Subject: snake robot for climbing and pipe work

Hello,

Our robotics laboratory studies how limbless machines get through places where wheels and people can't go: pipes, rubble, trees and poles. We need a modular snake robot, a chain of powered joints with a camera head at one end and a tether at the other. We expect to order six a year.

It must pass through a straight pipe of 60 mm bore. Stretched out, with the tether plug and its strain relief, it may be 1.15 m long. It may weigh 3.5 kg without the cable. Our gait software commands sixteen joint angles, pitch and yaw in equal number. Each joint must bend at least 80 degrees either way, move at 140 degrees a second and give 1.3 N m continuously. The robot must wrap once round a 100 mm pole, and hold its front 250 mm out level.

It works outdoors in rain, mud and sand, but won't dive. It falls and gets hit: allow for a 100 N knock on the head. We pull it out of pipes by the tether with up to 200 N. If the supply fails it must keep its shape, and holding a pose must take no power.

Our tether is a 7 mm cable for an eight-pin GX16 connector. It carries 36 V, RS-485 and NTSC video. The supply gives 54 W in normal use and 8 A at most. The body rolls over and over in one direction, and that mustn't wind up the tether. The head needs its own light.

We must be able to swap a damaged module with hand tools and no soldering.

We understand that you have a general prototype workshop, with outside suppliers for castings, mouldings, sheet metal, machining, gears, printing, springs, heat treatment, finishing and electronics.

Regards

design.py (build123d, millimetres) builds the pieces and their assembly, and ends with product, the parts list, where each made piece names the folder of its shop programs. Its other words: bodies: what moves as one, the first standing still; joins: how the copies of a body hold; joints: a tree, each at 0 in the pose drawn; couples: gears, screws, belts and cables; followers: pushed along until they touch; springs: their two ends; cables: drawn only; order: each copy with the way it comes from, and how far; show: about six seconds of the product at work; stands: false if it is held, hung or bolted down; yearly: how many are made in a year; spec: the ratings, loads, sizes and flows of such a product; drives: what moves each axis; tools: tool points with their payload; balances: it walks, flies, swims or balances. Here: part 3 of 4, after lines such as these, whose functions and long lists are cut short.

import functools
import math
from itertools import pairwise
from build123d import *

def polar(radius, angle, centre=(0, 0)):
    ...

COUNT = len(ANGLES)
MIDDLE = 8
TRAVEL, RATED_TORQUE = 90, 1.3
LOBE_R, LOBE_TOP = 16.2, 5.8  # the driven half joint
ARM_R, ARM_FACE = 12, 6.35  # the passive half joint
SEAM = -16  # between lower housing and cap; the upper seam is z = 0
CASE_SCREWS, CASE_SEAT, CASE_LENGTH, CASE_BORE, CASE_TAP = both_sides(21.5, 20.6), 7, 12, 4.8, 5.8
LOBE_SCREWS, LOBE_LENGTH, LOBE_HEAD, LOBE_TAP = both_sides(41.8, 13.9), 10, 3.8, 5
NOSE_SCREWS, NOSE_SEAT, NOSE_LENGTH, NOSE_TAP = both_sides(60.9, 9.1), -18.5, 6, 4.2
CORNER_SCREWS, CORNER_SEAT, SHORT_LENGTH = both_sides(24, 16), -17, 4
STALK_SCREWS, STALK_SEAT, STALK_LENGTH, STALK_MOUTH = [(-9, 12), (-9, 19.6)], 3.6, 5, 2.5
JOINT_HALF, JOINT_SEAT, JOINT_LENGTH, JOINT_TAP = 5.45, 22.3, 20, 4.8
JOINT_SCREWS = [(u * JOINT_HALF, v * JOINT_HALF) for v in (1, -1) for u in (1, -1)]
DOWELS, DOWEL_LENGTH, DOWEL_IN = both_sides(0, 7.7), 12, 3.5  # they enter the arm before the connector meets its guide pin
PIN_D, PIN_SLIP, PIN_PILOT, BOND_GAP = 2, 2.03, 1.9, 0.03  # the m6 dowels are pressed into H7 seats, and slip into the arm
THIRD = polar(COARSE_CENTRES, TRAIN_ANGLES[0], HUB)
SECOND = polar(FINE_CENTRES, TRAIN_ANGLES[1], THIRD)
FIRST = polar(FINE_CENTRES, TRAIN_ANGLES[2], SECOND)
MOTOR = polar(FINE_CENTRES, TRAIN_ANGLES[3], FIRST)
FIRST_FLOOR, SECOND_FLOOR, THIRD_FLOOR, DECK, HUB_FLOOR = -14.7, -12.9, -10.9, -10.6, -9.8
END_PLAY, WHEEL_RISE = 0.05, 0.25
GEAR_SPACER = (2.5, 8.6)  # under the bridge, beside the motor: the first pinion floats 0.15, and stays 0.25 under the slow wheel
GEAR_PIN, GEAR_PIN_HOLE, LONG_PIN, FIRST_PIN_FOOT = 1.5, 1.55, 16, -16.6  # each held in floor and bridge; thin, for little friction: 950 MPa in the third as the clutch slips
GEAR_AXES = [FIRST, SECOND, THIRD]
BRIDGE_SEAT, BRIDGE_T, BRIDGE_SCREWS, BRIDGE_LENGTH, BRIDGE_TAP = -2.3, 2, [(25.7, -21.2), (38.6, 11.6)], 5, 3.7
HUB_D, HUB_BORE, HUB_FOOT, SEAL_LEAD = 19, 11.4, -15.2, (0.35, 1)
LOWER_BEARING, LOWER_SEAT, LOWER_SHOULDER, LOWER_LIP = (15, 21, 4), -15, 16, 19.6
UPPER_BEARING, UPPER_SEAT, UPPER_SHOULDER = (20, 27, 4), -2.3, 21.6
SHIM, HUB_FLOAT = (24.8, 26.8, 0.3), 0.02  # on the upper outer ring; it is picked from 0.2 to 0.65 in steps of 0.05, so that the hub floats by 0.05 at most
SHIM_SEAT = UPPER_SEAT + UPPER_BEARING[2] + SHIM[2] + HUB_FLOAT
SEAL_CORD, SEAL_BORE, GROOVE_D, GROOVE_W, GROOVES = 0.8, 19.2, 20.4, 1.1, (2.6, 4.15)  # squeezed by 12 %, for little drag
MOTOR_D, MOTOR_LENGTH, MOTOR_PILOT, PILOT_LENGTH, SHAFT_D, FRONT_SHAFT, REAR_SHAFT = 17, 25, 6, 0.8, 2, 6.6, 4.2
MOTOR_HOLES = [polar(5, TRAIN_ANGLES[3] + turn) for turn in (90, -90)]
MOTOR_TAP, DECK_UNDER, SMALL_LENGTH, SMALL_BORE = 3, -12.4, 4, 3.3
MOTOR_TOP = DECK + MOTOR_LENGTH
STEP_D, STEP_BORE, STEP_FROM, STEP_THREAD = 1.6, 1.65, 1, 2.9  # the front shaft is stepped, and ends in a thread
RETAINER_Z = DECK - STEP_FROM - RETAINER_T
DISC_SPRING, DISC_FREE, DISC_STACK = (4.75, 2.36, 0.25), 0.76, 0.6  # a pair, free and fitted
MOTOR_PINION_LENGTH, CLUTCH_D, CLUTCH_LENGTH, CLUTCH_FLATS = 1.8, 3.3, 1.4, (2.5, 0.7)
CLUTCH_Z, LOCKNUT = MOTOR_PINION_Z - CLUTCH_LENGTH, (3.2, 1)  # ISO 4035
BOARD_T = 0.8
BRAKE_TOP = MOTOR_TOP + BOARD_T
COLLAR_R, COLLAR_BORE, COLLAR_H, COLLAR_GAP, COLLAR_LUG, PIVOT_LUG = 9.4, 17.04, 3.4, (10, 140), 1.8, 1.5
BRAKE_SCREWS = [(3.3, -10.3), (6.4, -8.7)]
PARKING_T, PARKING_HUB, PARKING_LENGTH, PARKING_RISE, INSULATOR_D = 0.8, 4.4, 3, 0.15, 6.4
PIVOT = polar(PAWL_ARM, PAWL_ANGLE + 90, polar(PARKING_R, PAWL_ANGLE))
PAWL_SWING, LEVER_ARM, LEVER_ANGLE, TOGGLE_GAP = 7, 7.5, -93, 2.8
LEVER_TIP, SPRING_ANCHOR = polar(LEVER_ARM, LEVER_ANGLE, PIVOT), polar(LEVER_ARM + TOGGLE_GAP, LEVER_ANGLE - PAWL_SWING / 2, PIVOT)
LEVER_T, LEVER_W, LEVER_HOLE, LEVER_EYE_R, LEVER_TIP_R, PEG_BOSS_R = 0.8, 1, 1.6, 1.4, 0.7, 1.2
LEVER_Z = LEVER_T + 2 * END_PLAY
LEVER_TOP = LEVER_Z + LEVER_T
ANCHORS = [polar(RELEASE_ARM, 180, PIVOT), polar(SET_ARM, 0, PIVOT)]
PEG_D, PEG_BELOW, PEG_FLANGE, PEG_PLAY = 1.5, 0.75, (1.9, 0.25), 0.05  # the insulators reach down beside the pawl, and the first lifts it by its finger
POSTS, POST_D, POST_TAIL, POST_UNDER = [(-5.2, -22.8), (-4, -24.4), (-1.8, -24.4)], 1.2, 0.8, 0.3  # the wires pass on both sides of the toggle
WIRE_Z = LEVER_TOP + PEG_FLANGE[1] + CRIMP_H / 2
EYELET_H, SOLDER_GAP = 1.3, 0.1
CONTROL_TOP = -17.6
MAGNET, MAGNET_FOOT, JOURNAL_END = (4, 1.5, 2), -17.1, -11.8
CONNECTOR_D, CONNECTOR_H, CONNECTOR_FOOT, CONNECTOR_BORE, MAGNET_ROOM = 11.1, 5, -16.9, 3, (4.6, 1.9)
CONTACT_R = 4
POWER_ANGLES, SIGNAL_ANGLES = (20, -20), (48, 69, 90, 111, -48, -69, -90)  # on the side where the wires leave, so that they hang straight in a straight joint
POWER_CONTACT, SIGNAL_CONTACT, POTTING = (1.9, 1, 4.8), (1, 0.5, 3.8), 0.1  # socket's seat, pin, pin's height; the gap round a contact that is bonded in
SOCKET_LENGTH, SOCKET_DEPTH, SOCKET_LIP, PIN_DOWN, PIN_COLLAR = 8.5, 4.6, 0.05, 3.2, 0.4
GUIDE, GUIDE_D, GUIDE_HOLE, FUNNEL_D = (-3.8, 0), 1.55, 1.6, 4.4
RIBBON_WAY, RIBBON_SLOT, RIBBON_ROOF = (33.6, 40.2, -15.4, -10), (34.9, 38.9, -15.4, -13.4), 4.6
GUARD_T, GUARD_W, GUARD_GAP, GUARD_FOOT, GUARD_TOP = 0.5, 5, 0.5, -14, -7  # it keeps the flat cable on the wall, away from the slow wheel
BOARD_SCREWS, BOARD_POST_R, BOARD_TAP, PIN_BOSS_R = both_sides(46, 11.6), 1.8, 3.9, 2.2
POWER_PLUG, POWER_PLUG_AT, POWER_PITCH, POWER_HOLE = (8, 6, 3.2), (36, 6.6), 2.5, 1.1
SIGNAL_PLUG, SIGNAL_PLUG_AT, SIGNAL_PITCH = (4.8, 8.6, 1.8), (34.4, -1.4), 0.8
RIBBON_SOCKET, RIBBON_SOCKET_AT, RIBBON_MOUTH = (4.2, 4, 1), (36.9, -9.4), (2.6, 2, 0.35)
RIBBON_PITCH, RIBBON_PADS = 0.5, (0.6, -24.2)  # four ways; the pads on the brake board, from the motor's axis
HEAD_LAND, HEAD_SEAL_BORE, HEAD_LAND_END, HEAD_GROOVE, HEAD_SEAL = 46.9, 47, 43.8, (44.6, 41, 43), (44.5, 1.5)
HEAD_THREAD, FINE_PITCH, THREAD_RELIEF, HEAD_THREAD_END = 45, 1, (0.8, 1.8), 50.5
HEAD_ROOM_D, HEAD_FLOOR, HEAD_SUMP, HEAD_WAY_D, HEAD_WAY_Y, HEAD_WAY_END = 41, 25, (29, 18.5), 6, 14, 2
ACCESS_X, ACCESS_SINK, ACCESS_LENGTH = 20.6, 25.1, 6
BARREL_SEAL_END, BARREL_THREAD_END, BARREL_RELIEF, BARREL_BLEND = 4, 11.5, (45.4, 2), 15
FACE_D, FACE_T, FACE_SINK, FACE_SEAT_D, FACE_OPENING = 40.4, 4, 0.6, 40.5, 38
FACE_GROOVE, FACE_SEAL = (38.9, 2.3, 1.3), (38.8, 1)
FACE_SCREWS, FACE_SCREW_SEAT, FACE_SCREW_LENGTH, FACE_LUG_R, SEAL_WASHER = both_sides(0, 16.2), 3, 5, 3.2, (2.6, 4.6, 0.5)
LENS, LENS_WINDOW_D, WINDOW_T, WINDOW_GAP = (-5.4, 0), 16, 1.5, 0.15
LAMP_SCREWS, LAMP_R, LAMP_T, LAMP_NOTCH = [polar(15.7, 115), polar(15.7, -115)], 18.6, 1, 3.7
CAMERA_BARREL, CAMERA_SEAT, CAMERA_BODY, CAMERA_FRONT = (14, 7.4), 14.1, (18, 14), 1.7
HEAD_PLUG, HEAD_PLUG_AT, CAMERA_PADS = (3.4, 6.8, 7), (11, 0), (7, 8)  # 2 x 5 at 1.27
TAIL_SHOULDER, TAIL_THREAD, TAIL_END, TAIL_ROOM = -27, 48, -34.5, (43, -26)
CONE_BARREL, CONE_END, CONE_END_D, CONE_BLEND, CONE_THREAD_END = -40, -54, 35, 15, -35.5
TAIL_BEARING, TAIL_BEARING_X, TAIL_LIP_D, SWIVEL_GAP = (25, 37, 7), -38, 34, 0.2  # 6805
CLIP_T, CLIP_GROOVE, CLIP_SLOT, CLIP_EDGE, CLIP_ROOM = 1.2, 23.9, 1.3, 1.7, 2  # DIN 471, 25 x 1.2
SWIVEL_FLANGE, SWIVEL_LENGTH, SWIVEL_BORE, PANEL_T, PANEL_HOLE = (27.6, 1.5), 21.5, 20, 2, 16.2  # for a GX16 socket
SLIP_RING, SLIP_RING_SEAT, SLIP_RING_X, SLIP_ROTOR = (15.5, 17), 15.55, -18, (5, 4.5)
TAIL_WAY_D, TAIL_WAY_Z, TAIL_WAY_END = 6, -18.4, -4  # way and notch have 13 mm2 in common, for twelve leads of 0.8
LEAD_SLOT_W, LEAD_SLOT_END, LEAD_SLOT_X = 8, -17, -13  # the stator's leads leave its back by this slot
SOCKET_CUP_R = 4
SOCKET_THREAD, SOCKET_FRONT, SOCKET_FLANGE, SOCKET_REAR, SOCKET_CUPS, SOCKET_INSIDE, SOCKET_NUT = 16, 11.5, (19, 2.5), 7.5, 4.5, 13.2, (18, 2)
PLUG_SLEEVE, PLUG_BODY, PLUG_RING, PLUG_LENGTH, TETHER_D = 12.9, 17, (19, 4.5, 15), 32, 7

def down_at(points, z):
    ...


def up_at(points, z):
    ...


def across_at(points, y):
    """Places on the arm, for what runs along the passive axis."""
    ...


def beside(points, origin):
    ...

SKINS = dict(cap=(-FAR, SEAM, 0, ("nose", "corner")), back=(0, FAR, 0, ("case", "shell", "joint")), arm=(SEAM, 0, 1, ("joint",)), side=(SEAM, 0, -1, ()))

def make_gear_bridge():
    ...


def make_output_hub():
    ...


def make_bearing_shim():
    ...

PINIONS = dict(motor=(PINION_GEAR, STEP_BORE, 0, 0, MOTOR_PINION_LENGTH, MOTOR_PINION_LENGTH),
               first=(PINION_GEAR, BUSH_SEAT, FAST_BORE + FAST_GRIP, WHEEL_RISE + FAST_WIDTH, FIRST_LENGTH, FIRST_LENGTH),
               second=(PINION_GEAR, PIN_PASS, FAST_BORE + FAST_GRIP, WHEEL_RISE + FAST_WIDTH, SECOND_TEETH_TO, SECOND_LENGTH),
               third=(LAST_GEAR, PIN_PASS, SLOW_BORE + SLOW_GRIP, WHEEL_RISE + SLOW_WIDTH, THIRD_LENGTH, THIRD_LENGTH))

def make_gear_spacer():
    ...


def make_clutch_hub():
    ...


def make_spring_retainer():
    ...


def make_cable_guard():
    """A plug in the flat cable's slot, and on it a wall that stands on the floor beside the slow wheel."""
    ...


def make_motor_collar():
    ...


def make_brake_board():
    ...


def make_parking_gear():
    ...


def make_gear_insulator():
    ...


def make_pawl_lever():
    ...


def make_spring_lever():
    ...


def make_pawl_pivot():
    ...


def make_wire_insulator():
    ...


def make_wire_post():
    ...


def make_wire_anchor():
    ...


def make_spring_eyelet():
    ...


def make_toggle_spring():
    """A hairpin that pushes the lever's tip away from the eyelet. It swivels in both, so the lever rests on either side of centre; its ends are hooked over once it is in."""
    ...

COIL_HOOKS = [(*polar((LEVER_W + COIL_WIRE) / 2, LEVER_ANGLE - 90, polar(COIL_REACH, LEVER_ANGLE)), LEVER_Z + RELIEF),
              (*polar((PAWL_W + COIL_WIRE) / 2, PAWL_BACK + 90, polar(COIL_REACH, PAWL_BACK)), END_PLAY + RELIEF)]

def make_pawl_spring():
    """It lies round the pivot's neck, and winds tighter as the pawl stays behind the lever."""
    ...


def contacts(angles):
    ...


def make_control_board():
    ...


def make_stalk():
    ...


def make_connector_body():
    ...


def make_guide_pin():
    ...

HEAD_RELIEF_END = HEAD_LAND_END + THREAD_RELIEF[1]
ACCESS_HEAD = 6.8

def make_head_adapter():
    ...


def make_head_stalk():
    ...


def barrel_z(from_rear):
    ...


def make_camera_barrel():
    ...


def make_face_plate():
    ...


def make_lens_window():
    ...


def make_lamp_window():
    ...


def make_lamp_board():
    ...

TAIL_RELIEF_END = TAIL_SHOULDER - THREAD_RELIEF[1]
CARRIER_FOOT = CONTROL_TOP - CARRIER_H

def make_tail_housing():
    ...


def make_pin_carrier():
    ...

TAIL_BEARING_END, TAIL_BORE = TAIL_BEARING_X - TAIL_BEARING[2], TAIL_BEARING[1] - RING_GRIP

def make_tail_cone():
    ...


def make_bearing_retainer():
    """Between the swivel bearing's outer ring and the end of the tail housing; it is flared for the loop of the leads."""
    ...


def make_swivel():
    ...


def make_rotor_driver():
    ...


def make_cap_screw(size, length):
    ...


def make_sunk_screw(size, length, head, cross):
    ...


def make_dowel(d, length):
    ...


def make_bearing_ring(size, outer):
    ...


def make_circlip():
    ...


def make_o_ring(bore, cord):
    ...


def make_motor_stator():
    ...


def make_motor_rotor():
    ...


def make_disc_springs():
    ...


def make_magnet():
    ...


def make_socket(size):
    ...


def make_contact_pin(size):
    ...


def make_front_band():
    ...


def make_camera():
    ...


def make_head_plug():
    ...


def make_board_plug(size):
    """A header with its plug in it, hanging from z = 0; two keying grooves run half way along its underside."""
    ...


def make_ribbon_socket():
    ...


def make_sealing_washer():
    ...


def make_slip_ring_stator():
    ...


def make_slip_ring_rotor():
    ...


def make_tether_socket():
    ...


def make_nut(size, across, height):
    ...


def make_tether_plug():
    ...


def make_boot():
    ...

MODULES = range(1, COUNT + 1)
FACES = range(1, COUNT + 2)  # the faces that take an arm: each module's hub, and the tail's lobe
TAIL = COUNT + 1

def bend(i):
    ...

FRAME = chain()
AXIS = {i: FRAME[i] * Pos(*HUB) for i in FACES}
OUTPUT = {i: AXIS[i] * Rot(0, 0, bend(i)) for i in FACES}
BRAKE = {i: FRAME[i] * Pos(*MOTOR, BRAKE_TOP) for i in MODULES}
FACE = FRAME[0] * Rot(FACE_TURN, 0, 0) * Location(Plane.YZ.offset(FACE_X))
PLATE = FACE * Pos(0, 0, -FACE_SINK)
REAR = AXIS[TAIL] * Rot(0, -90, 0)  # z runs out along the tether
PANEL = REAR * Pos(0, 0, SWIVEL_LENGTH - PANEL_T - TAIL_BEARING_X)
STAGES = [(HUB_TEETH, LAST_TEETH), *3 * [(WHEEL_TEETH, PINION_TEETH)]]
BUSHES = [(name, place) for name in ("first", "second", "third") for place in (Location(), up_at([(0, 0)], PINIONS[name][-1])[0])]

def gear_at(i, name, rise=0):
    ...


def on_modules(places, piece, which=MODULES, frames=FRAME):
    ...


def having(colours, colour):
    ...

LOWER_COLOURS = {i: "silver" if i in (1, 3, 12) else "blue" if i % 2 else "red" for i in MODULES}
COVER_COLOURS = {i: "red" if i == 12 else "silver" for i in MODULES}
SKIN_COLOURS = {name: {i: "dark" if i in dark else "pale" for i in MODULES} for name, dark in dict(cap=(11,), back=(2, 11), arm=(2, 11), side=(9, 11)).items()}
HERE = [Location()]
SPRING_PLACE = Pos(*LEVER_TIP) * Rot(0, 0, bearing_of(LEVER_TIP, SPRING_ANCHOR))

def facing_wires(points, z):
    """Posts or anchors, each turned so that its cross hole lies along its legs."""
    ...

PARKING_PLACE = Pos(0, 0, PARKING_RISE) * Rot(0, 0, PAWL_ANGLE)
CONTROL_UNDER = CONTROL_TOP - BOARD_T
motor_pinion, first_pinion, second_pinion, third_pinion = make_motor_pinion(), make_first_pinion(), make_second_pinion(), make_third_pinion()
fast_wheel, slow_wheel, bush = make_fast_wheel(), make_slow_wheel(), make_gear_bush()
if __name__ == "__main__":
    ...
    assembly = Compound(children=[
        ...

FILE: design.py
        *on_modules(down_at(CASE_SCREWS, CASE_SEAT), make_cap_screw(2.5, CASE_LENGTH)),  # Case screw
        *on_modules(down_at(LOBE_SCREWS, LOBE_TOP), make_sunk_screw(2, LOBE_LENGTH, LOBE_HEAD, True)),  # Lobe screw
        *on_modules(down_at(STALK_SCREWS, STALK_SEAT), make_cap_screw(2, STALK_LENGTH)),  # Stalk screw
        *on_modules(up_at(NOSE_SCREWS, NOSE_SEAT), make_cap_screw(2, NOSE_LENGTH)),  # Nose screw
        *on_modules(up_at(CORNER_SCREWS, CORNER_SEAT), make_cap_screw(2, SHORT_LENGTH)),  # Corner screw
        *on_modules(down_at(JOINT_SCREWS, JOINT_SEAT), make_cap_screw(2, JOINT_LENGTH), FACES, OUTPUT),  # Joint screw
        *on_modules(down_at(DOWELS, ARM_FACE - DOWEL_IN), make_dowel(PIN_D, DOWEL_LENGTH), FACES, OUTPUT),  # Joint dowel
        *on_modules(HERE, make_output_hub(), frames=OUTPUT),  # Output hub
        *on_modules([Pos(0, 0, LOWER_SEAT)], make_bearing_ring(LOWER_BEARING, False), frames=AXIS),  # Lower bearing inner
        *on_modules([Pos(0, 0, LOWER_SEAT)], make_bearing_ring(LOWER_BEARING, True), frames=AXIS),  # Lower bearing outer
        *on_modules([Pos(0, 0, UPPER_SEAT)], make_bearing_ring(UPPER_BEARING, False), frames=AXIS),  # Upper bearing inner
        *on_modules([Pos(0, 0, UPPER_SEAT)], make_bearing_ring(UPPER_BEARING, True), frames=AXIS),  # Upper bearing outer
        *on_modules([Pos(0, 0, SHIM_SEAT - SHIM[2])], make_bearing_shim(), frames=AXIS),  # Bearing shim
        *on_modules([Pos(0, 0, z + GROOVE_W / 2) for z in GROOVES], make_o_ring(HUB_D - 0.15, SEAL_CORD), frames=AXIS),  # Hub seal
        *on_modules([Pos(*FIRST, FIRST_PIN_FOOT), *down_at((SECOND, THIRD), SEAM)], make_dowel(GEAR_PIN, LONG_PIN)),  # Long gear pin
        *[gear_at(i, "first") * first_pinion for i in MODULES],  # First pinion
        *[gear_at(i, "second") * second_pinion for i in MODULES],  # Second pinion
        *[gear_at(i, "third") * third_pinion for i in MODULES],  # Third pinion
        *[gear_at(i, name, WHEEL_RISE) * fast_wheel for i in MODULES for name in ("first", "second")],  # Fast wheel
        *[gear_at(i, "third", WHEEL_RISE) * slow_wheel for i in MODULES],  # Slow wheel
        *[gear_at(i, name) * place * bush for i in MODULES for name, place in BUSHES],  # Gear bush
        *on_modules([Pos(*FIRST, BRIDGE_SEAT - GEAR_SPACER[1])], make_gear_spacer()),  # Gear spacer
        *on_modules([Pos(0, 0, BRIDGE_SEAT)], make_gear_bridge()),  # Gear bridge
        *on_modules(HERE, make_cable_guard()),  # Cable guard
        *on_modules(down_at(BRIDGE_SCREWS, BRIDGE_SEAT + BRIDGE_T), make_cap_screw(1.6, BRIDGE_LENGTH)),  # Bridge screw
        *on_modules([Pos(*MOTOR, DECK)], make_motor_stator()),  # Motor stator
        *on_modules([Pos(*MOTOR, DECK)], make_motor_rotor()),  # Motor rotor
        *on_modules(up_at(beside(MOTOR_HOLES, MOTOR), DECK_UNDER), make_cap_screw(1.6, SMALL_LENGTH)),  # Motor screw
        *on_modules([Pos(*MOTOR, RETAINER_Z)], make_spring_retainer()),  # Spring retainer
        *on_modules([Pos(*MOTOR, RETAINER_Z - (DISC_STACK + DISC_FREE) / 2)], make_disc_springs()),  # Disc springs
        *[gear_at(i, "motor") * motor_pinion for i in MODULES],  # Motor pinion
        *on_modules([Pos(*MOTOR, CLUTCH_Z)], make_clutch_hub()),  # Clutch hub
        *on_modules([Pos(*MOTOR, CLUTCH_Z - LOCKNUT[1])], make_nut(STEP_D, *LOCKNUT)),  # Clutch locknut
        *on_modules([Pos(0, 0, -BOARD_T - COLLAR_H)], make_motor_collar(), frames=BRAKE),  # Motor collar
        *on_modules([Pos(0, 0, -BOARD_T)], make_brake_board(), frames=BRAKE),  # Brake board
        *on_modules(down_at(BRAKE_SCREWS, 0), make_cap_screw(1.6, SMALL_LENGTH), frames=BRAKE),  # Brake screw
        *on_modules([PARKING_PLACE], make_parking_gear(), frames=BRAKE),  # Parking gear
        *on_modules([Pos(0, 0, PARKING_RISE + PARKING_T)], make_gear_insulator(), frames=BRAKE),  # Gear insulator
        *on_modules([Pos(0, 0, END_PLAY)], make_pawl_lever(), frames=BRAKE),  # Pawl lever
        *on_modules([Pos(0, 0, LEVER_Z)], make_spring_lever(), frames=BRAKE),  # Spring lever
        *on_modules([Pos(*PIVOT)], make_pawl_spring(), frames=BRAKE),  # Pawl spring
        *on_modules([Pos(*PIVOT)], make_pawl_pivot(), frames=BRAKE),  # Pawl pivot
        *on_modules(down_at(ANCHORS, LEVER_TOP), make_wire_insulator(), frames=BRAKE),  # Wire insulator
        *on_modules(facing_wires(ANCHORS, LEVER_TOP + PEG_FLANGE[1]), make_wire_anchor(), frames=BRAKE),  # Wire anchor
        *on_modules(facing_wires(POSTS, 0), make_wire_post(), frames=BRAKE),  # Wire post
        *on_modules([Pos(*SPRING_ANCHOR)], make_spring_eyelet(), frames=BRAKE),  # Spring eyelet
        *on_modules([SPRING_PLACE], make_toggle_spring(), frames=BRAKE),  # Toggle spring
        *on_modules([Pos(0, 0, CONTROL_UNDER)], make_control_board(), frames=AXIS),  # Control board
        *on_modules([Pos(*RIBBON_SOCKET_AT, CONTROL_UNDER) * Rot(0, 180, 0)], make_ribbon_socket()),  # Flat cable socket
        *on_modules([Pos(*POWER_PLUG_AT, CONTROL_UNDER)], make_board_plug(POWER_PLUG)),  # Power plug
        *on_modules([Pos(*SIGNAL_PLUG_AT, CONTROL_UNDER)], make_board_plug(SIGNAL_PLUG)),  # Signal plug
        *on_modules(up_at(BOARD_SCREWS, CONTROL_UNDER), make_cap_screw(1.6, SMALL_LENGTH)),  # Board screw
        *on_modules(HERE, make_stalk()),  # Stalk
        *on_modules([Pos(0, 0, MAGNET_FOOT)], make_magnet(), FACES, AXIS),  # Magnet
        *on_modules([Pos(0, 0, CONNECTOR_FOOT)], make_connector_body(), FACES, AXIS),  # Connector body
        *on_modules(down_at(contacts(POWER_ANGLES), CONNECTOR_FOOT), make_socket(POWER_CONTACT), FACES, AXIS),  # Power socket
        *on_modules(down_at(contacts(SIGNAL_ANGLES), CONNECTOR_FOOT), make_socket(SIGNAL_CONTACT), FACES, AXIS),  # Signal socket
        *on_modules(down_at(contacts(POWER_ANGLES), CONTROL_TOP), make_contact_pin(POWER_CONTACT), FACES, AXIS),  # Power pin
        *on_modules(down_at(contacts(SIGNAL_ANGLES), CONTROL_TOP), make_contact_pin(SIGNAL_CONTACT), FACES, AXIS),  # Signal pin
        *on_modules([Pos(*GUIDE, CONTROL_TOP)], make_guide_pin(), FACES, AXIS),  # Guide pin
        FRAME[0] * make_head_adapter(),  # Head adapter-1
        OUTPUT[1] * make_head_stalk(),  # Head stalk-1
        FRAME[0] * across_at([(ACCESS_X, 0)], ACCESS_SINK)[0] * make_sunk_screw(3, ACCESS_LENGTH, ACCESS_HEAD, False),  # Access screw-1
        FRAME[0] * Pos(sum(HEAD_GROOVE[1:]) / 2, 0, 0) * Rot(0, 90, 0) * make_o_ring(HEAD_SEAL[0] - 0.2, HEAD_SEAL[1]),  # Head seal-1
        FACE * make_camera_barrel(),  # Camera barrel-1
        FACE * make_front_band(),  # Front band-1
        PLATE * make_face_plate(),  # Face plate-1
        PLATE * Pos(0, 0, -FACE_GROOVE[1]) * make_o_ring(FACE_SEAL[0] - 0.1, FACE_SEAL[1]),  # Face seal-1
        *[PLATE * place * make_sealing_washer() for place in down_at(FACE_SCREWS, -FACE_SCREW_SEAT)],  # Sealing washer
        *[PLATE * place * make_cap_screw(2.5, FACE_SCREW_LENGTH) for place in down_at(FACE_SCREWS, SEAL_WASHER[2] - FACE_SCREW_SEAT)],  # Face screw
        PLATE * Pos(*LENS, -WINDOW_T) * make_lens_window(),  # Lens window-1
        PLATE * Pos(0, 0, -WINDOW_T) * make_lamp_window(),  # Lamp window-1
        PLATE * Pos(0, 0, -FACE_T - LAMP_T) * make_lamp_board(),  # Lamp board-1
        *[PLATE * place * make_cap_screw(2, SHORT_LENGTH) for place in up_at(LAMP_SCREWS, -FACE_T - LAMP_T)],  # Lamp screw
        PLATE * Pos(*LENS, -CAMERA_FRONT) * make_camera(),  # Camera-1
        PLATE * Pos(*HEAD_PLUG_AT, -FACE_T - LAMP_T) * make_head_plug(),  # Head connector-1
        AXIS[TAIL] * make_tail_housing(),  # Tail housing-1
        AXIS[TAIL] * Pos(0, 0, CARRIER_FOOT) * make_pin_carrier(),  # Pin carrier-1
        AXIS[TAIL] * make_tail_cone(),  # Tail cone-1
        REAR * Pos(0, 0, -TAIL_BEARING_X) * make_bearing_ring(TAIL_BEARING, False),  # Swivel bearing inner-1
        REAR * Pos(0, 0, -TAIL_BEARING_X) * make_bearing_ring(TAIL_BEARING, True),  # Swivel bearing outer-1
        REAR * Pos(0, 0, -TAIL_BEARING_X) * make_swivel(),  # Swivel-1
        REAR * Pos(0, 0, CLIP_SLOT - CLIP_T - TAIL_BEARING_END) * make_circlip(),  # Swivel circlip-1
        REAR * up_at([(0, 0)], -TAIL_BEARING_X)[0] * make_bearing_retainer(),  # Bearing retainer-1
        REAR * Pos(0, 0, -TAIL_BEARING_X - SWIVEL_FLANGE[1]) * make_rotor_driver(),  # Rotor driver-1
        REAR * Pos(0, 0, -SLIP_RING_X) * make_slip_ring_stator(),  # Slip ring stator-1
        REAR * Pos(0, 0, -SLIP_RING_X) * make_slip_ring_rotor(),  # Slip ring rotor-1
        PANEL * make_tether_socket(),  # Tether socket-1
        PANEL * Pos(0, 0, PANEL_T) * make_nut(SOCKET_THREAD, *SOCKET_NUT),  # Socket nut-1
        PANEL * make_tether_plug(),  # Tether plug-1
        PANEL * make_boot(),  # Boot-1
    ])


# ---- The product
def point(frame, *local):
    return [round(v, 4) for v in (frame * Pos(*local)).position]


def way(frame, *local):
    return [round(v, 6) for v in ((frame * Pos(*local)).position - frame.position).normalized()]


def copy(piece, i):
    return f"{piece}-{i}"


def copies(piece, i, each):
    return [f"{piece}-{(i - 1) * each + k + 1}" for k in range(each)]


def coloured(piece, colours, i):
    return f"{piece} {colours[i]}-{having(colours, colours[i]).index(i) + 1}"


def lower_of(i):
    return coloured("Lower housing", LOWER_COLOURS, i)


def upper_of(i):
    return coloured("Upper housing", COVER_COLOURS, i)


def cap_of(i):
    return coloured("Cap", COVER_COLOURS, i)


def skin_of(name, i):
    return coloured(f"{name.capitalize()} skin", SKIN_COLOURS[name], i)


def stalk_at(face):
    """The stalk that reaches into that face."""
    return copy("Stalk", face - 1) if face > 1 else "Head stalk-1"


def link(i):
    return "head" if i == 0 else f"module {min(i, COUNT)}"


def sockets_of(i):
    return copies("Power socket", i, len(POWER_ANGLES)) + copies("Signal socket", i, len(SIGNAL_ANGLES))


def pins_of(i):
    return copies("Power pin", i, len(POWER_ANGLES)) + copies("Signal pin", i, len(SIGNAL_ANGLES)) + [copy("Guide pin", i)]


def wheels_of(i):
    return dict(zip(("first", "second", "third"), [*copies("Fast wheel", i, 2), copy("Slow wheel", i)]))


def bushes_of(name, i):
    return [bush for bush, (gear, _) in zip(copies("Gear bush", i, len(BUSHES)), BUSHES) if gear == name]


def gear_pins_of(i):
    return copies("Long gear pin", i, len(GEAR_AXES))


def pinion_of(name, i):
    return copy(f"{name.capitalize()} pinion", i)


SILVER, RED, BLUE, PALE, DARK = "aluminium", "#7c1528 anodised", "#24507c anodised", "#d6d6d0 plastic", "#3c3c3e plastic"
ALLOY, GEAR_STEEL, HARD_STAINLESS, BRASS, LAMINATE = "aluminium 7075-T6", "alloy steel 42CrMo4", "stainless steel 420", "brass C360", "phenolic laminate"


def made(folder, material, finish, **more):
    return {"folder": folder, "material": material, "finish": finish, **more}


def bought(name, material, finish, grams, **more):
    return {"bought": name, "material": material, "finish": finish, "grams": grams, **more}


def screw(size, length):
    return {"bought": f"ISO4762 M{size}x{length}"}


def thread(male, d, pitch, start, end):
    return {"male": male, "d": d, "pitch": pitch, "from": list(start), "to": list(end)}


MOTOR_NAME = "coreless DC motor 17 x 25, shaft at both ends, the front one stepped to an M1.6 end, 36 V 4.5 W, 11500 rpm, 3.76 mNm"
SLIP_RING_NAME = "capsule slip ring 15.5 x 17, 12 ways of 2 A, 48 V"
PIECES = {
    **{f"Lower housing {name}": made("lower_housing", ALLOY, finish) for name, finish in (("silver", SILVER), ("red", RED), ("blue", BLUE))},
    **{f"{piece} {name}": made(folder, ALLOY, finish) for piece, folder in (("Upper housing", "upper_housing"), ("Cap", "cap")) for name, finish in (("silver", SILVER), ("red", RED))},
    **{f"{skin_name.capitalize()} skin {name}": made(f"{skin_name}_skin", "silicone", finish) for skin_name in SKINS for name, finish in (("pale", PALE), ("dark", DARK))},
    "Output hub": made("output_hub", HARD_STAINLESS, "stainless steel"),
    "Bearing shim": made("bearing_shim", "stainless steel 304", "stainless steel"),
    **{f"{name.capitalize()} pinion": made(f"{name}_pinion", GEAR_STEEL, "steel") for name in PINIONS},
    "Fast wheel": made("fast_wheel", BRASS, "brass"),
    "Slow wheel": made("slow_wheel", GEAR_STEEL, "steel"),
    "Gear bush": made("gear_bush", "phosphor bronze", "bronze"),
    "Gear spacer": made("gear_spacer", "stainless steel 303", "stainless steel"),
    "Gear bridge": made("gear_bridge", ALLOY, "aluminium"),
    "Cable guard": made("cable_guard", "resin", "white plastic"),
    "Clutch hub": made("clutch_hub", "stainless steel 303", "stainless steel", threads=[thread(False, STEP_D, 0.35, (0, 0, 0), (0, 0, CLUTCH_LENGTH))]),
    "Spring retainer": made("spring_retainer", "stainless steel 303", "stainless steel"),
    "Motor collar": made("motor_collar", "aluminium 6061-T6", "aluminium"),
    "Brake board": made("brake_board", "FR4", "#1f7a3a plastic"),
    "Parking gear": made("parking_gear", HARD_STAINLESS, "stainless steel"),
    "Gear insulator": made("gear_insulator", LAMINATE, "#d9c9a0 plastic"),
    "Pawl lever": made("pawl_lever", HARD_STAINLESS, "stainless steel"),
    "Spring lever": made("spring_lever", HARD_STAINLESS, "stainless steel"),
    "Pawl spring": made("pawl_spring", "spring steel", "steel", flexible=True),
    "Pawl pivot": made("pawl_pivot", "stainless steel 303", "stainless steel"),
    "Wire insulator": made("wire_insulator", LAMINATE, "#d9c9a0 plastic"),
    "Wire post": made("wire_post", "brass C260", "brass"),
    "Wire anchor": made("wire_anchor", "brass C260", "brass"),
    "Spring eyelet": made("spring_eyelet", BRASS, "brass"),
    "Toggle spring": made("toggle_spring", "spring steel", "steel", flexible=True, set=True),
    "Control board": made("control_board", "FR4", "#1f7a3a plastic"),
    "Stalk": made("stalk", ALLOY, "aluminium"),
    "Connector body": made("connector_body", LAMINATE, "dark grey plastic"),
    "Guide pin": made("guide_pin", BRASS, "brass"),
    "Head adapter": made("head_adapter", ALLOY, SILVER, threads=[thread(True, HEAD_THREAD, FINE_PITCH, (HEAD_RELIEF_END, 0, 0), (HEAD_THREAD_END, 0, 0))]),
    "Head stalk": made("head_stalk", ALLOY, "aluminium"),
    "Camera barrel": made("camera_barrel", "aluminium 6061-T6", SILVER, threads=[thread(False, HEAD_THREAD, FINE_PITCH, (0, 0, barrel_z(BARREL_SEAL_END + 1)), (0, 0, barrel_z(BARREL_THREAD_END)))]),
    "Face plate": made("face_plate", "aluminium 6061-T6", SILVER),
    "Lens window": made("lens_window", "acrylic", "clear"),
    "Lamp window": made("lamp_window", "acrylic", "clear"),
    "Lamp board": made("lamp_board", "FR4", "#e8d060 plastic"),
    "Tail housing": made("tail_housing", "aluminium 6061-T6", SILVER, threads=[thread(True, TAIL_THREAD, FINE_PITCH, (TAIL_RELIEF_END, 0, 0), (TAIL_END, 0, 0))]),
    "Tail cone": made("tail_cone", "aluminium 6061-T6", SILVER, threads=[thread(False, TAIL_THREAD, FINE_PITCH, (TAIL_SHOULDER, 0, 0), (CONE_THREAD_END, 0, 0))]),
    "Pin carrier": made("pin_carrier", LAMINATE, "dark grey plastic"),
    "Swivel": made("swivel", "aluminium 6061-T6", "aluminium"),
    "Bearing retainer": made("bearing_retainer", "aluminium 6061-T6", "aluminium"),
    "Rotor driver": made("rotor_driver", "silicone", "white plastic"),
    "Case screw": screw(2.5, CASE_LENGTH), "Stalk screw": {**screw(2, STALK_LENGTH), "finish": "stainless steel"}, "Nose screw": screw(2, NOSE_LENGTH), "Corner screw": screw(2, SHORT_LENGTH),
    "Joint screw": screw(2, JOINT_LENGTH), "Bridge screw": screw(1.6, BRIDGE_LENGTH), "Motor screw": screw(1.6, SMALL_LENGTH), "Brake screw": screw(1.6, SMALL_LENGTH),
    "Board screw": screw(1.6, SMALL_LENGTH), "Face screw": screw(2.5, FACE_SCREW_LENGTH), "Lamp screw": screw(2, SHORT_LENGTH),
    "Access screw": {"bought": f"ISO10642 M3x{ACCESS_LENGTH}"},

    "Lobe screw": bought("countersunk cross-recess screw ISO 7046 M2 x 10", "stainless steel", "steel", 0.25, threads=[thread(True, 2, 0.4, (0, 0, -1), (0, 0, -LOBE_LENGTH))]),
    "Joint dowel": {"bought": f"ISO2338 2x{DOWEL_LENGTH}"},
    "Clutch locknut": {"bought": f"ISO4035 M{STEP_D}"},
    "Swivel circlip": bought("shaft circlip DIN 471 25 x 1.2, groove 23.9 x 1.3", "spring steel", "blackened spring steel", 1.838),
    "Long gear pin": bought("hardened dowel pin 1.5 m6 x 16, steel, ISO 8734", "hardened steel, 60 HRC", "ground steel", 0.22),
    **{f"{name} bearing {side}": bought(title, "bearing steel", "ground steel", grams / 2) for side in ("inner", "outer")
       for name, title, grams in (("Lower", "full-complement thin section ball bearing 6702, 15 x 21 x 4, 1.1 kN static", 3.6),
                                  ("Upper", "full-complement thin section ball bearing 6704, 20 x 27 x 4, 1.4 kN static", 5.9),
                                  ("Swivel", "sealed thin section ball bearing 6805, 25 x 37 x 7", 22))},
    "Hub seal": {"bought": f"ORING {HUB_D}x{SEAL_CORD}"}, "Head seal": {"bought": "ORING 44x1.5"}, "Face seal": {"bought": "ORING 38.5x1"},
    "Motor stator": bought(MOTOR_NAME, "steel", "nickel", 21, threads=[thread(False, 1.6, 0.35, (*at, 0), (*at, MOTOR_TAP)) for at in MOTOR_HOLES]),
    "Motor rotor": bought(MOTOR_NAME, "copper and steel", "steel", 5, threads=[thread(True, STEP_D, 0.35, (0, 0, STEP_THREAD - FRONT_SHAFT), (0, 0, -FRONT_SHAFT))]),
    "Disc springs": bought("disc springs 4.75 x 2.36 x 0.25, two in series, 115 N when flat", "spring steel", "blackened steel", 0.05, flexible=True),
    "Flat cable socket": bought("flip-lock flat cable socket, four ways at 0.5, 1 high, 0.5 A", "LCP and brass", "#e8e0c8 plastic", 0.03),
    "Power plug": bought("keyed two-way crimp plug with its side-entry header, 2.5 pitch, 8 A", "PA6 and brass", "black plastic", 0.35),
    "Signal plug": bought("keyed eight-way plug for 32 AWG with its side-entry header, 0.8 pitch, 0.5 A", "PA6 and brass", "white plastic", 0.12),
    "Sealing washer": bought("sealing washer for M2.5, 2.6 x 4.6 x 0.5", "PA6", "white plastic", 0.01),
    "Magnet": bought("ring magnet 4 x 1.5 x 2, diametric, NdFeB", "NdFeB", "nickel", 0.16),
    "Power socket": bought("solder-cup contact socket for a 1 mm pin, 8 A", "brass, gold plated", "gold", 0.14),
    "Signal socket": bought("solder-cup contact socket for a 0.5 mm pin, 2 A", "brass, gold plated", "gold", 0.04),
    "Power pin": bought("contact pin 1 mm, 8 A", "brass, gold plated", "gold", 0.04),
    "Signal pin": bought("contact pin 0.5 mm, 2 A", "brass, gold plated", "gold", 0.01),
    "Front band": bought("heat-shrink sleeve 60 mm, adhesive lined, cut to 19 mm", "rubber", "black rubber", 2),
    "Camera": bought("NTSC board camera 18 x 18 with lens, 5 V 0.4 W", "plastic and glass", "black plastic", 9),
    "Head connector": bought("keyed ten-pin header 2 x 5 x 1.27 with its plug, 1 A", "PA6 and brass", "black plastic", 0.5),
    "Slip ring stator": bought(SLIP_RING_NAME, "plastic and brass", "black plastic", 8), "Slip ring rotor": bought(SLIP_RING_NAME, "plastic and brass", "black plastic", 3),
    "Tether socket": bought("GX16-8 panel socket, 125 V, 5 A a pin", "zinc alloy, nickel plated", "nickel", 11.5, threads=[thread(True, SOCKET_THREAD, 1, (0, 0, 0), (0, 0, SOCKET_FRONT))]),
    "Socket nut": bought("panel nut M16 x 1", "brass, nickel plated", "nickel", 1.4, threads=[thread(False, SOCKET_THREAD, 1, (0, 0, 0), (0, 0, SOCKET_NUT[1]))]),
    "Tether plug": bought("GX16-8 cable plug with locking ring, 125 V, 5 A a pin", "zinc alloy, nickel plated", "nickel", 23, threads=[thread(False, SOCKET_THREAD, 1, (0, 0, PLUG_RING[1]), (0, 0, SOCKET_FRONT))]),
    "Boot": bought("heat-shrink strain relief boot 19 to 7 mm, adhesive lined", "rubber", "#d03030 plastic", 8),
}

# Every thread takes a removable thread-locker, which also seals the lamp screws, the access screw and the cone. Seams and joint faces take a liquid gasket,
# pins, teeth and clutch a molybdenum disulphide grease, the hub's seals silicone grease. "glue" is the skins' own adhesive, retaining compound in round metal seats, and epoxy elsewhere. None of these is drawn
BODIES = {link(i): [] for i in [MIDDLE, 0, *MODULES]}
JOINS, JOINTS, COUPLES, FOLLOWERS, SPRINGS, DRIVES = [], [], [], [], [], []
BOARD_PLUGS = ("Flat cable socket", "Power plug", "Signal plug")

for i in FACES:
    BODIES[link(i)] += [copy("Connector body", i), *sockets_of(i), *pins_of(i)]
    BODIES[link(i - 1)] += [stalk_at(i), copy("Magnet", i), *copies("Joint screw", i, 4), *copies("Joint dowel", i, 2)]
    JOINS += [[copy("Magnet", i), stalk_at(i), "glue"]]
    JOINS += [[socket, copy("Connector body", i), "glue"] for socket in sockets_of(i)]
    JOINS += [[pin, *(["Pin carrier-1", "glue"] if i == TAIL else [copy("Control board", i), "solder"])] for pin in pins_of(i)]
    JOINS += [[socket, pin, "press"] for socket, pin in zip(sockets_of(i), pins_of(i))]  # spring contacts, which unplug with the module
    JOINS += [[dowel, "Tail housing-1" if i == TAIL else copy("Output hub", i), "press"] for dowel in copies("Joint dowel", i, 2)]

for i in [*range(MIDDLE, 0, -1), *range(MIDDLE + 1, TAIL)]:
    one = lambda *pieces: [copy(piece, i) for piece in pieces]
    two = lambda *pieces: [name for piece in pieces for name in copies(piece, i, 2)]
    name, up = f"joint {i}", way(FRAME[i], 0, 0, 1)
    BODIES[link(i)] += [lower_of(i), upper_of(i), cap_of(i), *(skin_of(skin_name, i) for skin_name in SKINS), *copies("Wire post", i, 3), *gear_pins_of(i),
                        *one("Lower bearing outer", "Upper bearing outer", "Bearing shim", "Gear spacer", "Gear bridge", "Cable guard", "Motor stator", "Motor collar", "Brake board", "Pawl pivot", "Spring eyelet", "Toggle spring"),
                        *one("Control board", *BOARD_PLUGS),
                        *two("Case screw", "Lobe screw", "Stalk screw", "Nose screw", "Corner screw", "Hub seal", "Bridge screw", "Motor screw", "Brake screw", "Board screw")]
    BODIES[link(i - 1)] += one("Output hub", "Lower bearing inner", "Upper bearing inner")
    # The pinion is held by the clutch's friction alone, and turns on the shaft above 17 mN m
    BODIES[f"motor gear {i}"] = one("Motor rotor", "Spring retainer", "Disc springs", "Motor pinion", "Clutch hub", "Clutch locknut", "Parking gear", "Gear insulator")
    BODIES[f"lever {i}"] = one("Spring lever", "Pawl spring") + two("Wire insulator", "Wire anchor")
    BODIES[f"pawl {i}"] = one("Pawl lever")
    JOINS += [[skin_of(skin_name, i), housing, "glue"] for skin_name, housing in zip(SKINS, (cap_of(i), upper_of(i), lower_of(i), lower_of(i)))]
    JOINS += [[part, lower_of(i), "glue"] for part in one("Lower bearing outer", "Cable guard") + gear_pins_of(i)]
    JOINS += [[*one("Upper bearing inner", "Output hub"), "press"]]
    JOINS += [[part, copy("Motor rotor", i), "glue"] for part in one("Spring retainer", "Parking gear")]
    JOINS += [[*one("Gear insulator", "Parking gear"), "glue"], [*one("Motor collar", "Motor stator"), "glue"], [*one("Pawl pivot", "Motor collar"), "glue"]]
    JOINS += [[plug, copy("Control board", i), "solder"] for plug in one(*BOARD_PLUGS)]
    JOINS += [[part, copy("Brake board", i), "solder"] for part in one("Spring eyelet") + copies("Wire post", i, 3)]
    JOINS += [[bush, other, "glue"] for bush, anchor in zip(two("Wire insulator"), two("Wire anchor")) for other in (anchor, copy("Spring lever", i))]

    near, far = (i, i - 1) if i <= MIDDLE else (i - 1, i)
    JOINTS.append({"name": name, "type": "hinge", "on": link(near), "moves": link(far), "at": point(AXIS[i], 0, 0, 0), "axis": way(FRAME[i], 0, 0, 1 if i <= MIDDLE else -1), "range": [-TRAVEL - bend(i), TRAVEL - bend(i)]})
    # 3.76 mN m through 401 to 1, less 12 % in the greased meshes and bushes; the peak takes 0.3 A. The range is the controller's, and the housings meet a degree beyond it.
    DRIVES.append({"joint": name, "by": one("Motor stator", "Motor rotor"), "rated": RATED_TORQUE, "peak": 3, "speed": 157, "brake": True})
    driver, driving = name, copy("Output hub", i)
    for stage, (big, small) in zip(("third", "second", "first", "motor"), STAGES):
        gear = f"{stage} gear {i}"
        JOINTS.append({"name": gear, "type": "hinge", "on": link(i), "moves": gear, "at": point(gear_at(i, stage), 0, 0, 0), "axis": up})
        COUPLES.append({"follows": gear, "drive": driver, "ratio": -big / small, "between": [pinion_of(stage, i), driving]})
        if stage != "motor":
            driver, driving = gear, wheels_of(i)[stage]
            BODIES[gear] = [pinion_of(stage, i), driving, *bushes_of(stage, i)]
            JOINS += [[driving, pinion_of(stage, i), "press"], *([bush, pinion_of(stage, i), "glue"] for bush in bushes_of(stage, i))]
    # Two shape-memory wires throw the lever between the ends of the board's slot, and the pawl follows; it locks the motor, which the joints don't say
    on_pivot = {"type": "hinge", "on": link(i), "at": point(BRAKE[i], *PIVOT, LEVER_Z), "axis": way(FRAME[i], 0, 0, -1), "range": [0, PAWL_SWING]}
    JOINTS += [{"name": f"brake {i}", "moves": f"lever {i}", **on_pivot}, {"name": f"pawl {i}", "moves": f"pawl {i}", **on_pivot}]
    FOLLOWERS.append({"joint": f"pawl {i}", "between": [copy("Pawl lever", i), two("Wire insulator")[0]], "toward": 1})
    lever_hook, pawl_hook = (point(BRAKE[i] * Pos(*PIVOT), *hook) for hook in COIL_HOOKS)
    SPRINGS += [{"copy": copy("Toggle spring", i), "from": [link(i), point(BRAKE[i], *SPRING_ANCHOR, EYELET_H)], "to": [f"lever {i}", point(BRAKE[i], *LEVER_TIP, LEVER_Z + LEVER_T / 2)]},
                {"copy": copy("Pawl spring", i), "from": [f"lever {i}", lever_hook], "to": [f"pawl {i}", pawl_hook]}]

BODIES["head"] += [copy(piece, 1) for piece in ("Head adapter", "Access screw", "Head seal", "Camera barrel", "Front band", "Face plate", "Face seal", "Lens window", "Lamp window", "Lamp board", "Camera", "Head connector")]
BODIES["head"] += copies("Sealing washer", 1, 2) + copies("Face screw", 1, 2) + copies("Lamp screw", 1, 2)
BODIES[link(TAIL)] += [copy(piece, 1) for piece in ("Tail housing", "Pin carrier", "Tail cone", "Swivel bearing outer", "Bearing retainer", "Slip ring stator")]
BODIES["swivel"] = [copy(piece, 1) for piece in ("Swivel", "Swivel bearing inner", "Swivel circlip", "Rotor driver", "Slip ring rotor", "Tether socket", "Socket nut", "Tether plug", "Boot")]
JOINTS.append({"name": "tether swivel", "type": "hinge", "on": link(TAIL), "moves": "swivel", "at": point(REAR, 0, 0, -TAIL_BEARING_X), "axis": way(REAR, 0, 0, 1)})
JOINS += [[f"{a}-1", f"{b}-1", how] for a, b, how in (
    ("Head stalk", "Head adapter", "glue"), ("Front band", "Camera barrel", "glue"), ("Lens window", "Face plate", "glue"), ("Lamp window", "Face plate", "glue"), ("Camera", "Face plate", "glue"),
    ("Head connector", "Lamp board", "solder"), ("Pin carrier", "Tail housing", "glue"), ("Slip ring stator", "Tail housing", "glue"), ("Swivel bearing outer", "Tail cone", "press"),
    ("Swivel bearing inner", "Swivel", "press"), ("Swivel circlip", "Swivel", "snap"), ("Rotor driver", "Swivel", "press"), ("Slip ring rotor", "Rotor driver", "press"), ("Boot", "Tether plug", "glue"))]


# ---- Order of assembly
def put(names, frame=None, direction=(0, 0, 1), travel=30, **more):
    step = {"put": names if isinstance(names, list) else [names], **more}
    return {**step, "from": way(frame, *direction), "travel": travel} if frame else step


def group(name, *steps):
    return {"group": name, "steps": list(steps)}


UP, DOWN = (0, 0, 1), (0, 0, -1)


def connector_group(face):
    return group(f"connector {face}", put(copy("Connector body", face)), put(sockets_of(face), AXIS[face], UP, 10))


def connector_steps(face):
    return [put(f"@connector {face}", AXIS[face], DOWN, 12), put(copy("Magnet", face), AXIS[face], DOWN, 6)]


def module_groups(i):
    frame = FRAME[i]
    one = lambda piece, direction=UP, travel=30: put(copy(piece, i), frame, direction, travel)
    two = lambda piece, direction=UP, travel=30: put(copies(piece, i, 2), frame, direction, travel)
    bearing = lambda name: put([copy(f"{name} bearing {side}", i) for side in ("inner", "outer")], frame, UP, 20)
    return [
        *(group(f"{stage} gear {i}", put(pinion_of(stage, i)), put(wheel_name, frame, DOWN, 5), *(put(bush, frame, side, 5) for bush, side in zip(bushes_of(stage, i), (DOWN, UP))))
          for stage, wheel_name in wheels_of(i).items()),
        group(f"lever {i}", put(copy("Spring lever", i)), two("Wire insulator", UP, 3), two("Wire anchor", UP, 3)),
        group(f"brake board {i}", put(copy("Brake board", i)), put([*copies("Wire post", i, 3), copy("Spring eyelet", i)], frame, UP, 5)),
        group(f"brake {i}", put(copy("Motor collar", i)), put(f"@brake board {i}", frame, UP, 12), two("Brake screw", UP, 8), one("Pawl lever", UP, 4),
              put(f"@lever {i}", frame, UP, 4), one("Pawl spring", UP, 4), one("Pawl pivot", UP, 8), one("Toggle spring", DOWN, 5)),
        group(f"motor {i}", put([copy("Motor stator", i), copy("Motor rotor", i)]), *(one(piece, DOWN, 7) for piece in ("Spring retainer", "Disc springs", "Motor pinion", "Clutch hub", "Clutch locknut")),
              put(f"@brake {i}", frame, UP, 16), one("Parking gear", UP, 6), one("Gear insulator", UP, 5)),
        group(f"hub {i}", put(copy("Output hub", i)), bearing("Upper"), two("Joint dowel", UP, 6)),
        connector_group(i + 1),
        group(f"stalk {i}", put(copy("Stalk", i)), *connector_steps(i + 1)),
        group(f"board {i}", put(copy("Control board", i)), put([copy(plug, i) for plug in BOARD_PLUGS], frame, DOWN, 4), put(pins_of(i), frame, UP, 5)),
        group(f"upper housing {i}", put(upper_of(i)), two("Hub seal", UP, 6), one("Bearing shim", DOWN, 6)),
        group(f"module {i}", put(lower_of(i)), put(gear_pins_of(i)[0], frame, UP, 20), put(gear_pins_of(i)[1:], frame, DOWN, 20), bearing("Lower"), one("Cable guard", UP, 18),
              *(put(f"@{stage} gear {i}", frame, UP, 18) for stage in wheels_of(i)), put(f"@hub {i}", frame, UP, 18),
              one("Gear spacer", UP, 12), one("Gear bridge", UP, 14), two("Bridge screw", UP, 15), put(f"@motor {i}", frame, UP, 28), two("Motor screw", DOWN, 12), put(f"@stalk {i}", frame, UP, 30),
              put(f"@upper housing {i}", frame, UP, 25), two("Case screw"), two("Lobe screw"), two("Stalk screw"),
              put(f"@board {i}", frame, DOWN, 12), two("Board screw", DOWN, 8), put(cap_of(i), frame, DOWN, 8), two("Nose screw", DOWN, 16), two("Corner screw", DOWN, 16),
              put(skin_of("cap", i), frame, DOWN, 14), put(skin_of("back", i), frame, UP, 30), put(skin_of("arm", i), frame, (0, 1, 0), 10), put(skin_of("side", i), frame, (0, -1, 0), 10)),
    ]


ORDER = [
    group("carrier", put("Pin carrier-1"), put(pins_of(TAIL), AXIS[TAIL], UP, 5)),
    group("swivel", put("Swivel-1"), put(["Swivel bearing inner-1", "Swivel bearing outer-1"], REAR, UP, 30), put("Swivel circlip-1", REAR, UP, 16)),
    # The slip ring's leads are soldered to the socket and to the carrier's pins in the open. The carrier's hang down the bore ahead of it, and are drawn back
    # through the wire way as it goes in; its notch comes down over them, and their slack is stowed in the room.
    group("cone", put("Tail cone-1"), put("@swivel", REAR, DOWN, 42), put("Bearing retainer-1", REAR, DOWN, 14), put("Tether socket-1", REAR, DOWN, 45), put("Socket nut-1", REAR, UP, 12)),
    group("plug", put("Tether plug-1"), put("Boot-1", REAR, UP, 10)),
    *(step for i in reversed(MODULES) for step in module_groups(i)),
    connector_group(1),
    group("face", put("Face plate-1"), put(["Lens window-1", "Lamp window-1"], FACE, UP, 4), put("Face seal-1", FACE, DOWN, 4), put("Lamp board-1", FACE, DOWN, 4), put("Head connector-1", FACE, DOWN, 4),
          put(copies("Lamp screw", 1, 2), FACE, DOWN, 14), put("Camera-1", FACE, DOWN, 14)),
    group("adapter", put("Head adapter-1"), put("Head stalk-1", AXIS[1], UP, 45), *connector_steps(1), put("Access screw-1", AXIS[1], UP, 8), put("Head seal-1", FACE, UP, 12)),
    put("Tail housing-1"), put(["Slip ring stator-1", "Slip ring rotor-1"], REAR, UP, 20), put("Rotor driver-1", REAR, UP, 6),
    put("@carrier", AXIS[TAIL], UP, 50), put(copies("Joint dowel", TAIL, 2), AXIS[TAIL], UP, 24), put("@cone", REAR, UP, 20),
    *(step for i in reversed(FACES) for step in (put(f"@module {i - 1}" if i > 1 else "@adapter", AXIS[i], UP, 45), put(copies("Joint screw", i, 4), AXIS[i], UP, 26))),
    put("Camera barrel-1", FACE, UP, 12), put("@face", FACE, UP, 25), put(copies("Sealing washer", 1, 2), FACE, UP, 5), put(copies("Face screw", 1, 2), FACE, UP, 9), put("Front band-1", FACE, UP, 21), put("@plug", REAR, UP, 12),
]

# ---- Wiring
# Supply: 36 V, 1.5 A as a rule and 8 A at the very most. Its 7.5 A fuse and the stop switch that cuts all drives stand at the operator's end of the tether
# Tether: 36 V and return each take two pins of the plug and four ways of the slip ring, RS-485 and video two of each; the shield lies on the plug's shell.
# Each module's harness (22 AWG for 36 V and return, seven 32 AWG signal wires; 0.05 strands in PTFE) runs from its sockets up the stalk to two keyed plugs under its control board,
# whose pins feed the next. The plugs are fitted once the wires are through. Each solder cup has a shrink sleeve, and the wires are free up to the arm's channel.
# Control board: a 0.5 A fuse for all that the module draws; 3.3 V, 0.1 A from a step-down converter for the processor, bus transceiver, encoder, inertial and temperature sensors.
# Flat cable: 36 V, return and the serial link, from a socket under the control board to pads on the brake board, at one pitch.
# Brake board: its own 3.3 V and processor, and an H-bridge with a choke for the motor (0.13 A rated, held to 0.36 A by its shunt), whose terminals are soldered into it.
# Bridge and processor hang behind a diode, and on a store of 330 uF (200 mJ, 160 at the least) once the supply fails; they brake the motor by shorting it, and feed nothing back.
# Two switches, held off by resistors, give one or the other shape-memory wire (two legs of 13 to 15 mm, 7 ohms, shortened by 2.8 % at most) a pulse, chopped over 10 ms and ended when
# the store's voltage shows that it has had 75 mJ (from 20 C): one sets the brake, the other frees it. It is freed only with the store full, which fills again as the wire cools.
# At a stop, or as the supply fails, the processor reads the motor's own voltage, stops the rotor and holds it under 300 rpm until the pawl is in: 135 mJ in all at the rated torque.
# Head: the last harness ends in the ten-pin connector on the lamp board, which has a 0.25 A fuse, gives the four LEDs 53 mA each and the camera 5 V, 80 mA, and ends the bus.
# Bus: on each control board and on the lamp board, the RS-485 pair runs from the connector through a TVS array (SM712) to the transceiver
POWER_WIRE, SIGNAL_BUNDLE, FLAT_CABLE, MEMORY_WIRE, CAMERA_LEAD = 1.1, 1, 0.3, 0.076, 1
# socket's angle, place across the channel, size, colour
LANES = [(SIGNAL_ANGLES[1], -1.5, SIGNAL_BUNDLE, "white plastic"), (POWER_ANGLES[0], -0.5, POWER_WIRE, "#b02020 plastic"),
         (POWER_ANGLES[1], 0.5, POWER_WIRE, "black rubber"), (SIGNAL_ANGLES[5], 1.5, SIGNAL_BUNDLE, "white plastic")]
LANE_STEP, LANE_X, TWIST_STEPS, SOCKET_TOP, LOOP_X, LOOP_RISE = 1.2, 3.1, 5, CONNECTOR_FOOT + SOCKET_LENGTH, 32, 10
POWER_MOUTH, SIGNAL_MOUTH = POWER_PLUG_AT[0] - POWER_PLUG[0] / 2, SIGNAL_PLUG_AT[0] - SIGNAL_PLUG[0] / 2
POWER_Z, SIGNAL_Z = CONTROL_UNDER - POWER_PLUG[2] / 2, CONTROL_UNDER - SIGNAL_PLUG[2] / 2
# from the board's notch to the plugs; the outer signal wires cross under the others
PLUG_WAYS = {-1.5: [(25.2, 5, -19.4), (28.4, -0.4, -19.6), (SIGNAL_MOUTH, -2.8, SIGNAL_Z)],
             -0.5: [(25.4, 7.1, -19.5), (28.6, 5.7, -20.2), (POWER_MOUTH, POWER_PLUG_AT[1] - POWER_PITCH / 2, POWER_Z)],
             0.5: [(25.4, 8.6, -19.5), (28.6, 8, -20.2), (POWER_MOUTH, POWER_PLUG_AT[1] + POWER_PITCH / 2, POWER_Z)],
             1.5: [(25.4, 9.7, -20.2), (27.2, 6.4, -21.2), (28.8, 2.4, -20.5), (SIGNAL_MOUTH, 0.2, SIGNAL_Z)]}


def run(body, frame, *points):
    return [(body, Vector(point(frame, *p))) for p in points]


def cable(d, finish, stations):
    """At each point the cable runs between the chords to its neighbours; its first and last stretch are arcs."""
    chords = [(b - a).normalized() for (_, a), (_, b) in pairwise(stations)]
    inner = [(a + b).normalized() for a, b in pairwise(chords)]
    mirrored = lambda chord, heading: chord * 2 * chord.dot(heading) - heading
    headings = [mirrored(chords[0], inner[0]), *inner, mirrored(chords[-1], inner[-1])] if inner else 2 * chords
    return {"d": d, "finish": finish, "through": [[body, [round(v, 3) for v in place], [round(v, 4) for v in heading]] for (body, place), heading in zip(stations, headings)]}


def twist(face, socket_angle, lane):
    """Up the hub's bore, round the stalk, from a socket to the mouth of the arm."""
    end_r, end_angle = math.hypot(LANE_X, lane * LANE_STEP), bend(face) - math.degrees(math.atan2(lane * LANE_STEP, LANE_X))
    eased = lambda t: t * t * (3 - 2 * t)
    at = lambda t: (*polar(CONTACT_R + (end_r - CONTACT_R) * eased(t), socket_angle + (end_angle - socket_angle) * eased(t)), SOCKET_TOP + (ARM_FACE - SOCKET_TOP) * t)
    return run(link(face), AXIS[face], at(0)) + run(link(face - 1), AXIS[face], *(at(k / TWIST_STEPS) for k in range(2, TWIST_STEPS + 1)))


def module_way(lane):
    """Along the arm's channel, down the well beside the motor, through the bay and round the control board's edge to a plug."""
    z, well = lane * LANE_STEP, polar(MOTOR_D / 2 + 1.1, 152.7 - 7.2 * lane, MOTOR)
    return [(LANE_X + 0.1, 8.1, z), (4.6, 10.8, z), (8.5, 12.7 + 0.5 * lane, z), (13.6 + 0.5 * lane, well[1], 0.2 + 0.6 * lane), (well[0] - 1.4, well[1], -1.6 + 0.3 * lane), (*well, -5.5), (well[0] + 0.2, well[1] - 0.1, -9.5),
            (20.3 + 0.5 * lane, 12.9 + lane, -12.9), (21.9 + 0.3 * lane, 11.1 + 1.1 * lane, -15.5), (23.4, 9.2 + 1.3 * lane, -17.7), *PLUG_WAYS[lane]]


def head_way(lane):
    """Through the adapter and once round its room, so that the face comes out far enough to be unplugged."""
    z = lane * LANE_STEP
    loop = [(LOOP_X + LOOP_RISE * angle / 360 - z, *polar(HEAD_WAY_Y, angle)) for angle in range(45, 316, 45)]
    return (run("head", FRAME[0], (LANE_X + 0.2, 9.6, z), (4.6, 12.8, z), (7.8, HEAD_WAY_Y + 0.1, z), *((x, HEAD_WAY_Y, z) for x in (11, HEAD_FLOOR - 3, HEAD_FLOOR)), *loop)
            + run("head", PLATE, *((HEAD_PLUG_AT[0], HEAD_PLUG_AT[1] + 1.5 * z, -FACE_T - LAMP_T - HEAD_PLUG[2] - back) for back in (8, 2, 0))))


def tail_way(pin_angle, lane):
    """From a pin in the tail's lobe through the carrier's notch, out into the room and back, so that the carrier can be lifted clear; then up the slot to the back of the slip ring."""
    (x, y), upper = polar(CONTACT_R, pin_angle), abs(lane) > 1
    side, z, spread = -math.copysign(LANE_STEP / 2, lane), TAIL_WAY_Z - 2.15 + 0.95 * upper, -lane * LANE_STEP
    bend_at = lambda centre, radius, angles: [(u, spread, v) for u, v in (polar(radius, angle, centre) for angle in angles)]
    return run(link(TAIL), AXIS[TAIL], (x, y, z), (x / 2 - 2.5, (y + side) / 3, z), (-6, side, z), (LEAD_SLOT_X, side, z), (TAIL_ROOM[1] + 4, spread, TAIL_WAY_Z - 0.7),
               *bend_at((TAIL_ROOM[1] - 5, -14.5), 4.5, range(270, 89, -45)), (SLIP_RING_X - 3, spread, -10),
               *bend_at((SLIP_RING_X, -6.2), 3.8, (270, 315, 360)), *bend_at((SLIP_RING_X, -3.8), 3.8, (0, 45, 90)))


def swivel_way(lane):
    """From the slip ring's rotor to a cup of the socket, in a coil that lets the cone stand 25 mm off."""
    start, end = SLIP_RING[1] + SLIP_ROTOR[1] - SLIP_RING_X, SWIVEL_LENGTH - PANEL_T - TAIL_BEARING_X - SOCKET_REAR - SOCKET_CUPS
    cup = 360 / 7 * round(1.75 * (lane + 1.5))
    coil = [(1.5, -270, 0), (3, -265, 0.35), (5.8, -235, 0.7), (8.6, -200, 0.6), (8.7, -165, 0.3), (8.6, -120, 0.8), (7.2, -65, 0.9), (6, -35, 0.95), (SOCKET_CUP_R, 0, 1)]  # radius, angle, share of the way
    return run("swivel", REAR, *((*polar(radius, cup + angle), start + (end - start) * share) for radius, angle, share in coil))


def memory_wire(i, anchor, post):
    """One straight leg, from crimp to crimp. It is crimped hot and just taut, with the lever thrown its way, so it never pulls against a stop."""
    return cable(MEMORY_WIRE, "steel", run(f"lever {i}", BRAKE[i], (*anchor, WIRE_Z)) + run(link(i), BRAKE[i], (*post, WIRE_Z)))


RIBBON_END, RIBBON_X, RIBBON_Z = beside([RIBBON_PADS], MOTOR)[0], RIBBON_SOCKET_AT[0], CONTROL_UNDER - RIBBON_SOCKET[2] / 2
GUARD_Y = RIBBON_SLOT[2] + GUARD_GAP / 2
RIBBON_PATH = [(*RIBBON_SOCKET_AT, RIBBON_Z), *((RIBBON_X, y, z) for y, z in ((-11.4, RIBBON_Z), (-12.6, RIBBON_Z), (-13.8, RIBBON_Z + 0.5), (-14.5, -17), (GUARD_Y + 0.05, GUARD_FOOT - 0.5))),
               *((RIBBON_X, GUARD_Y, z) for z in (GUARD_FOOT, THIRD_FLOOR, GUARD_TOP, GUARD_TOP + 0.5)), (36.3, -14.6, -2.5),
               (34.4, -14.4, 3), (31, -16.4, 9), (RIBBON_END[0], -17.1, MOTOR_TOP), (RIBBON_END[0], -16.1, BRAKE_TOP + FLAT_CABLE), (*RIBBON_END, BRAKE_TOP + FLAT_CABLE / 2)]
CABLES = []
for angle, lane, d, colour in LANES:
    CABLES += [cable(d, colour, twist(face, angle, lane) + run(link(face - 1), FRAME[face - 1], *module_way(lane))) for face in FACES[1:]]
    CABLES += [cable(d, colour, stations) for stations in (twist(1, angle, lane) + head_way(lane), tail_way(angle, lane), swivel_way(lane))]
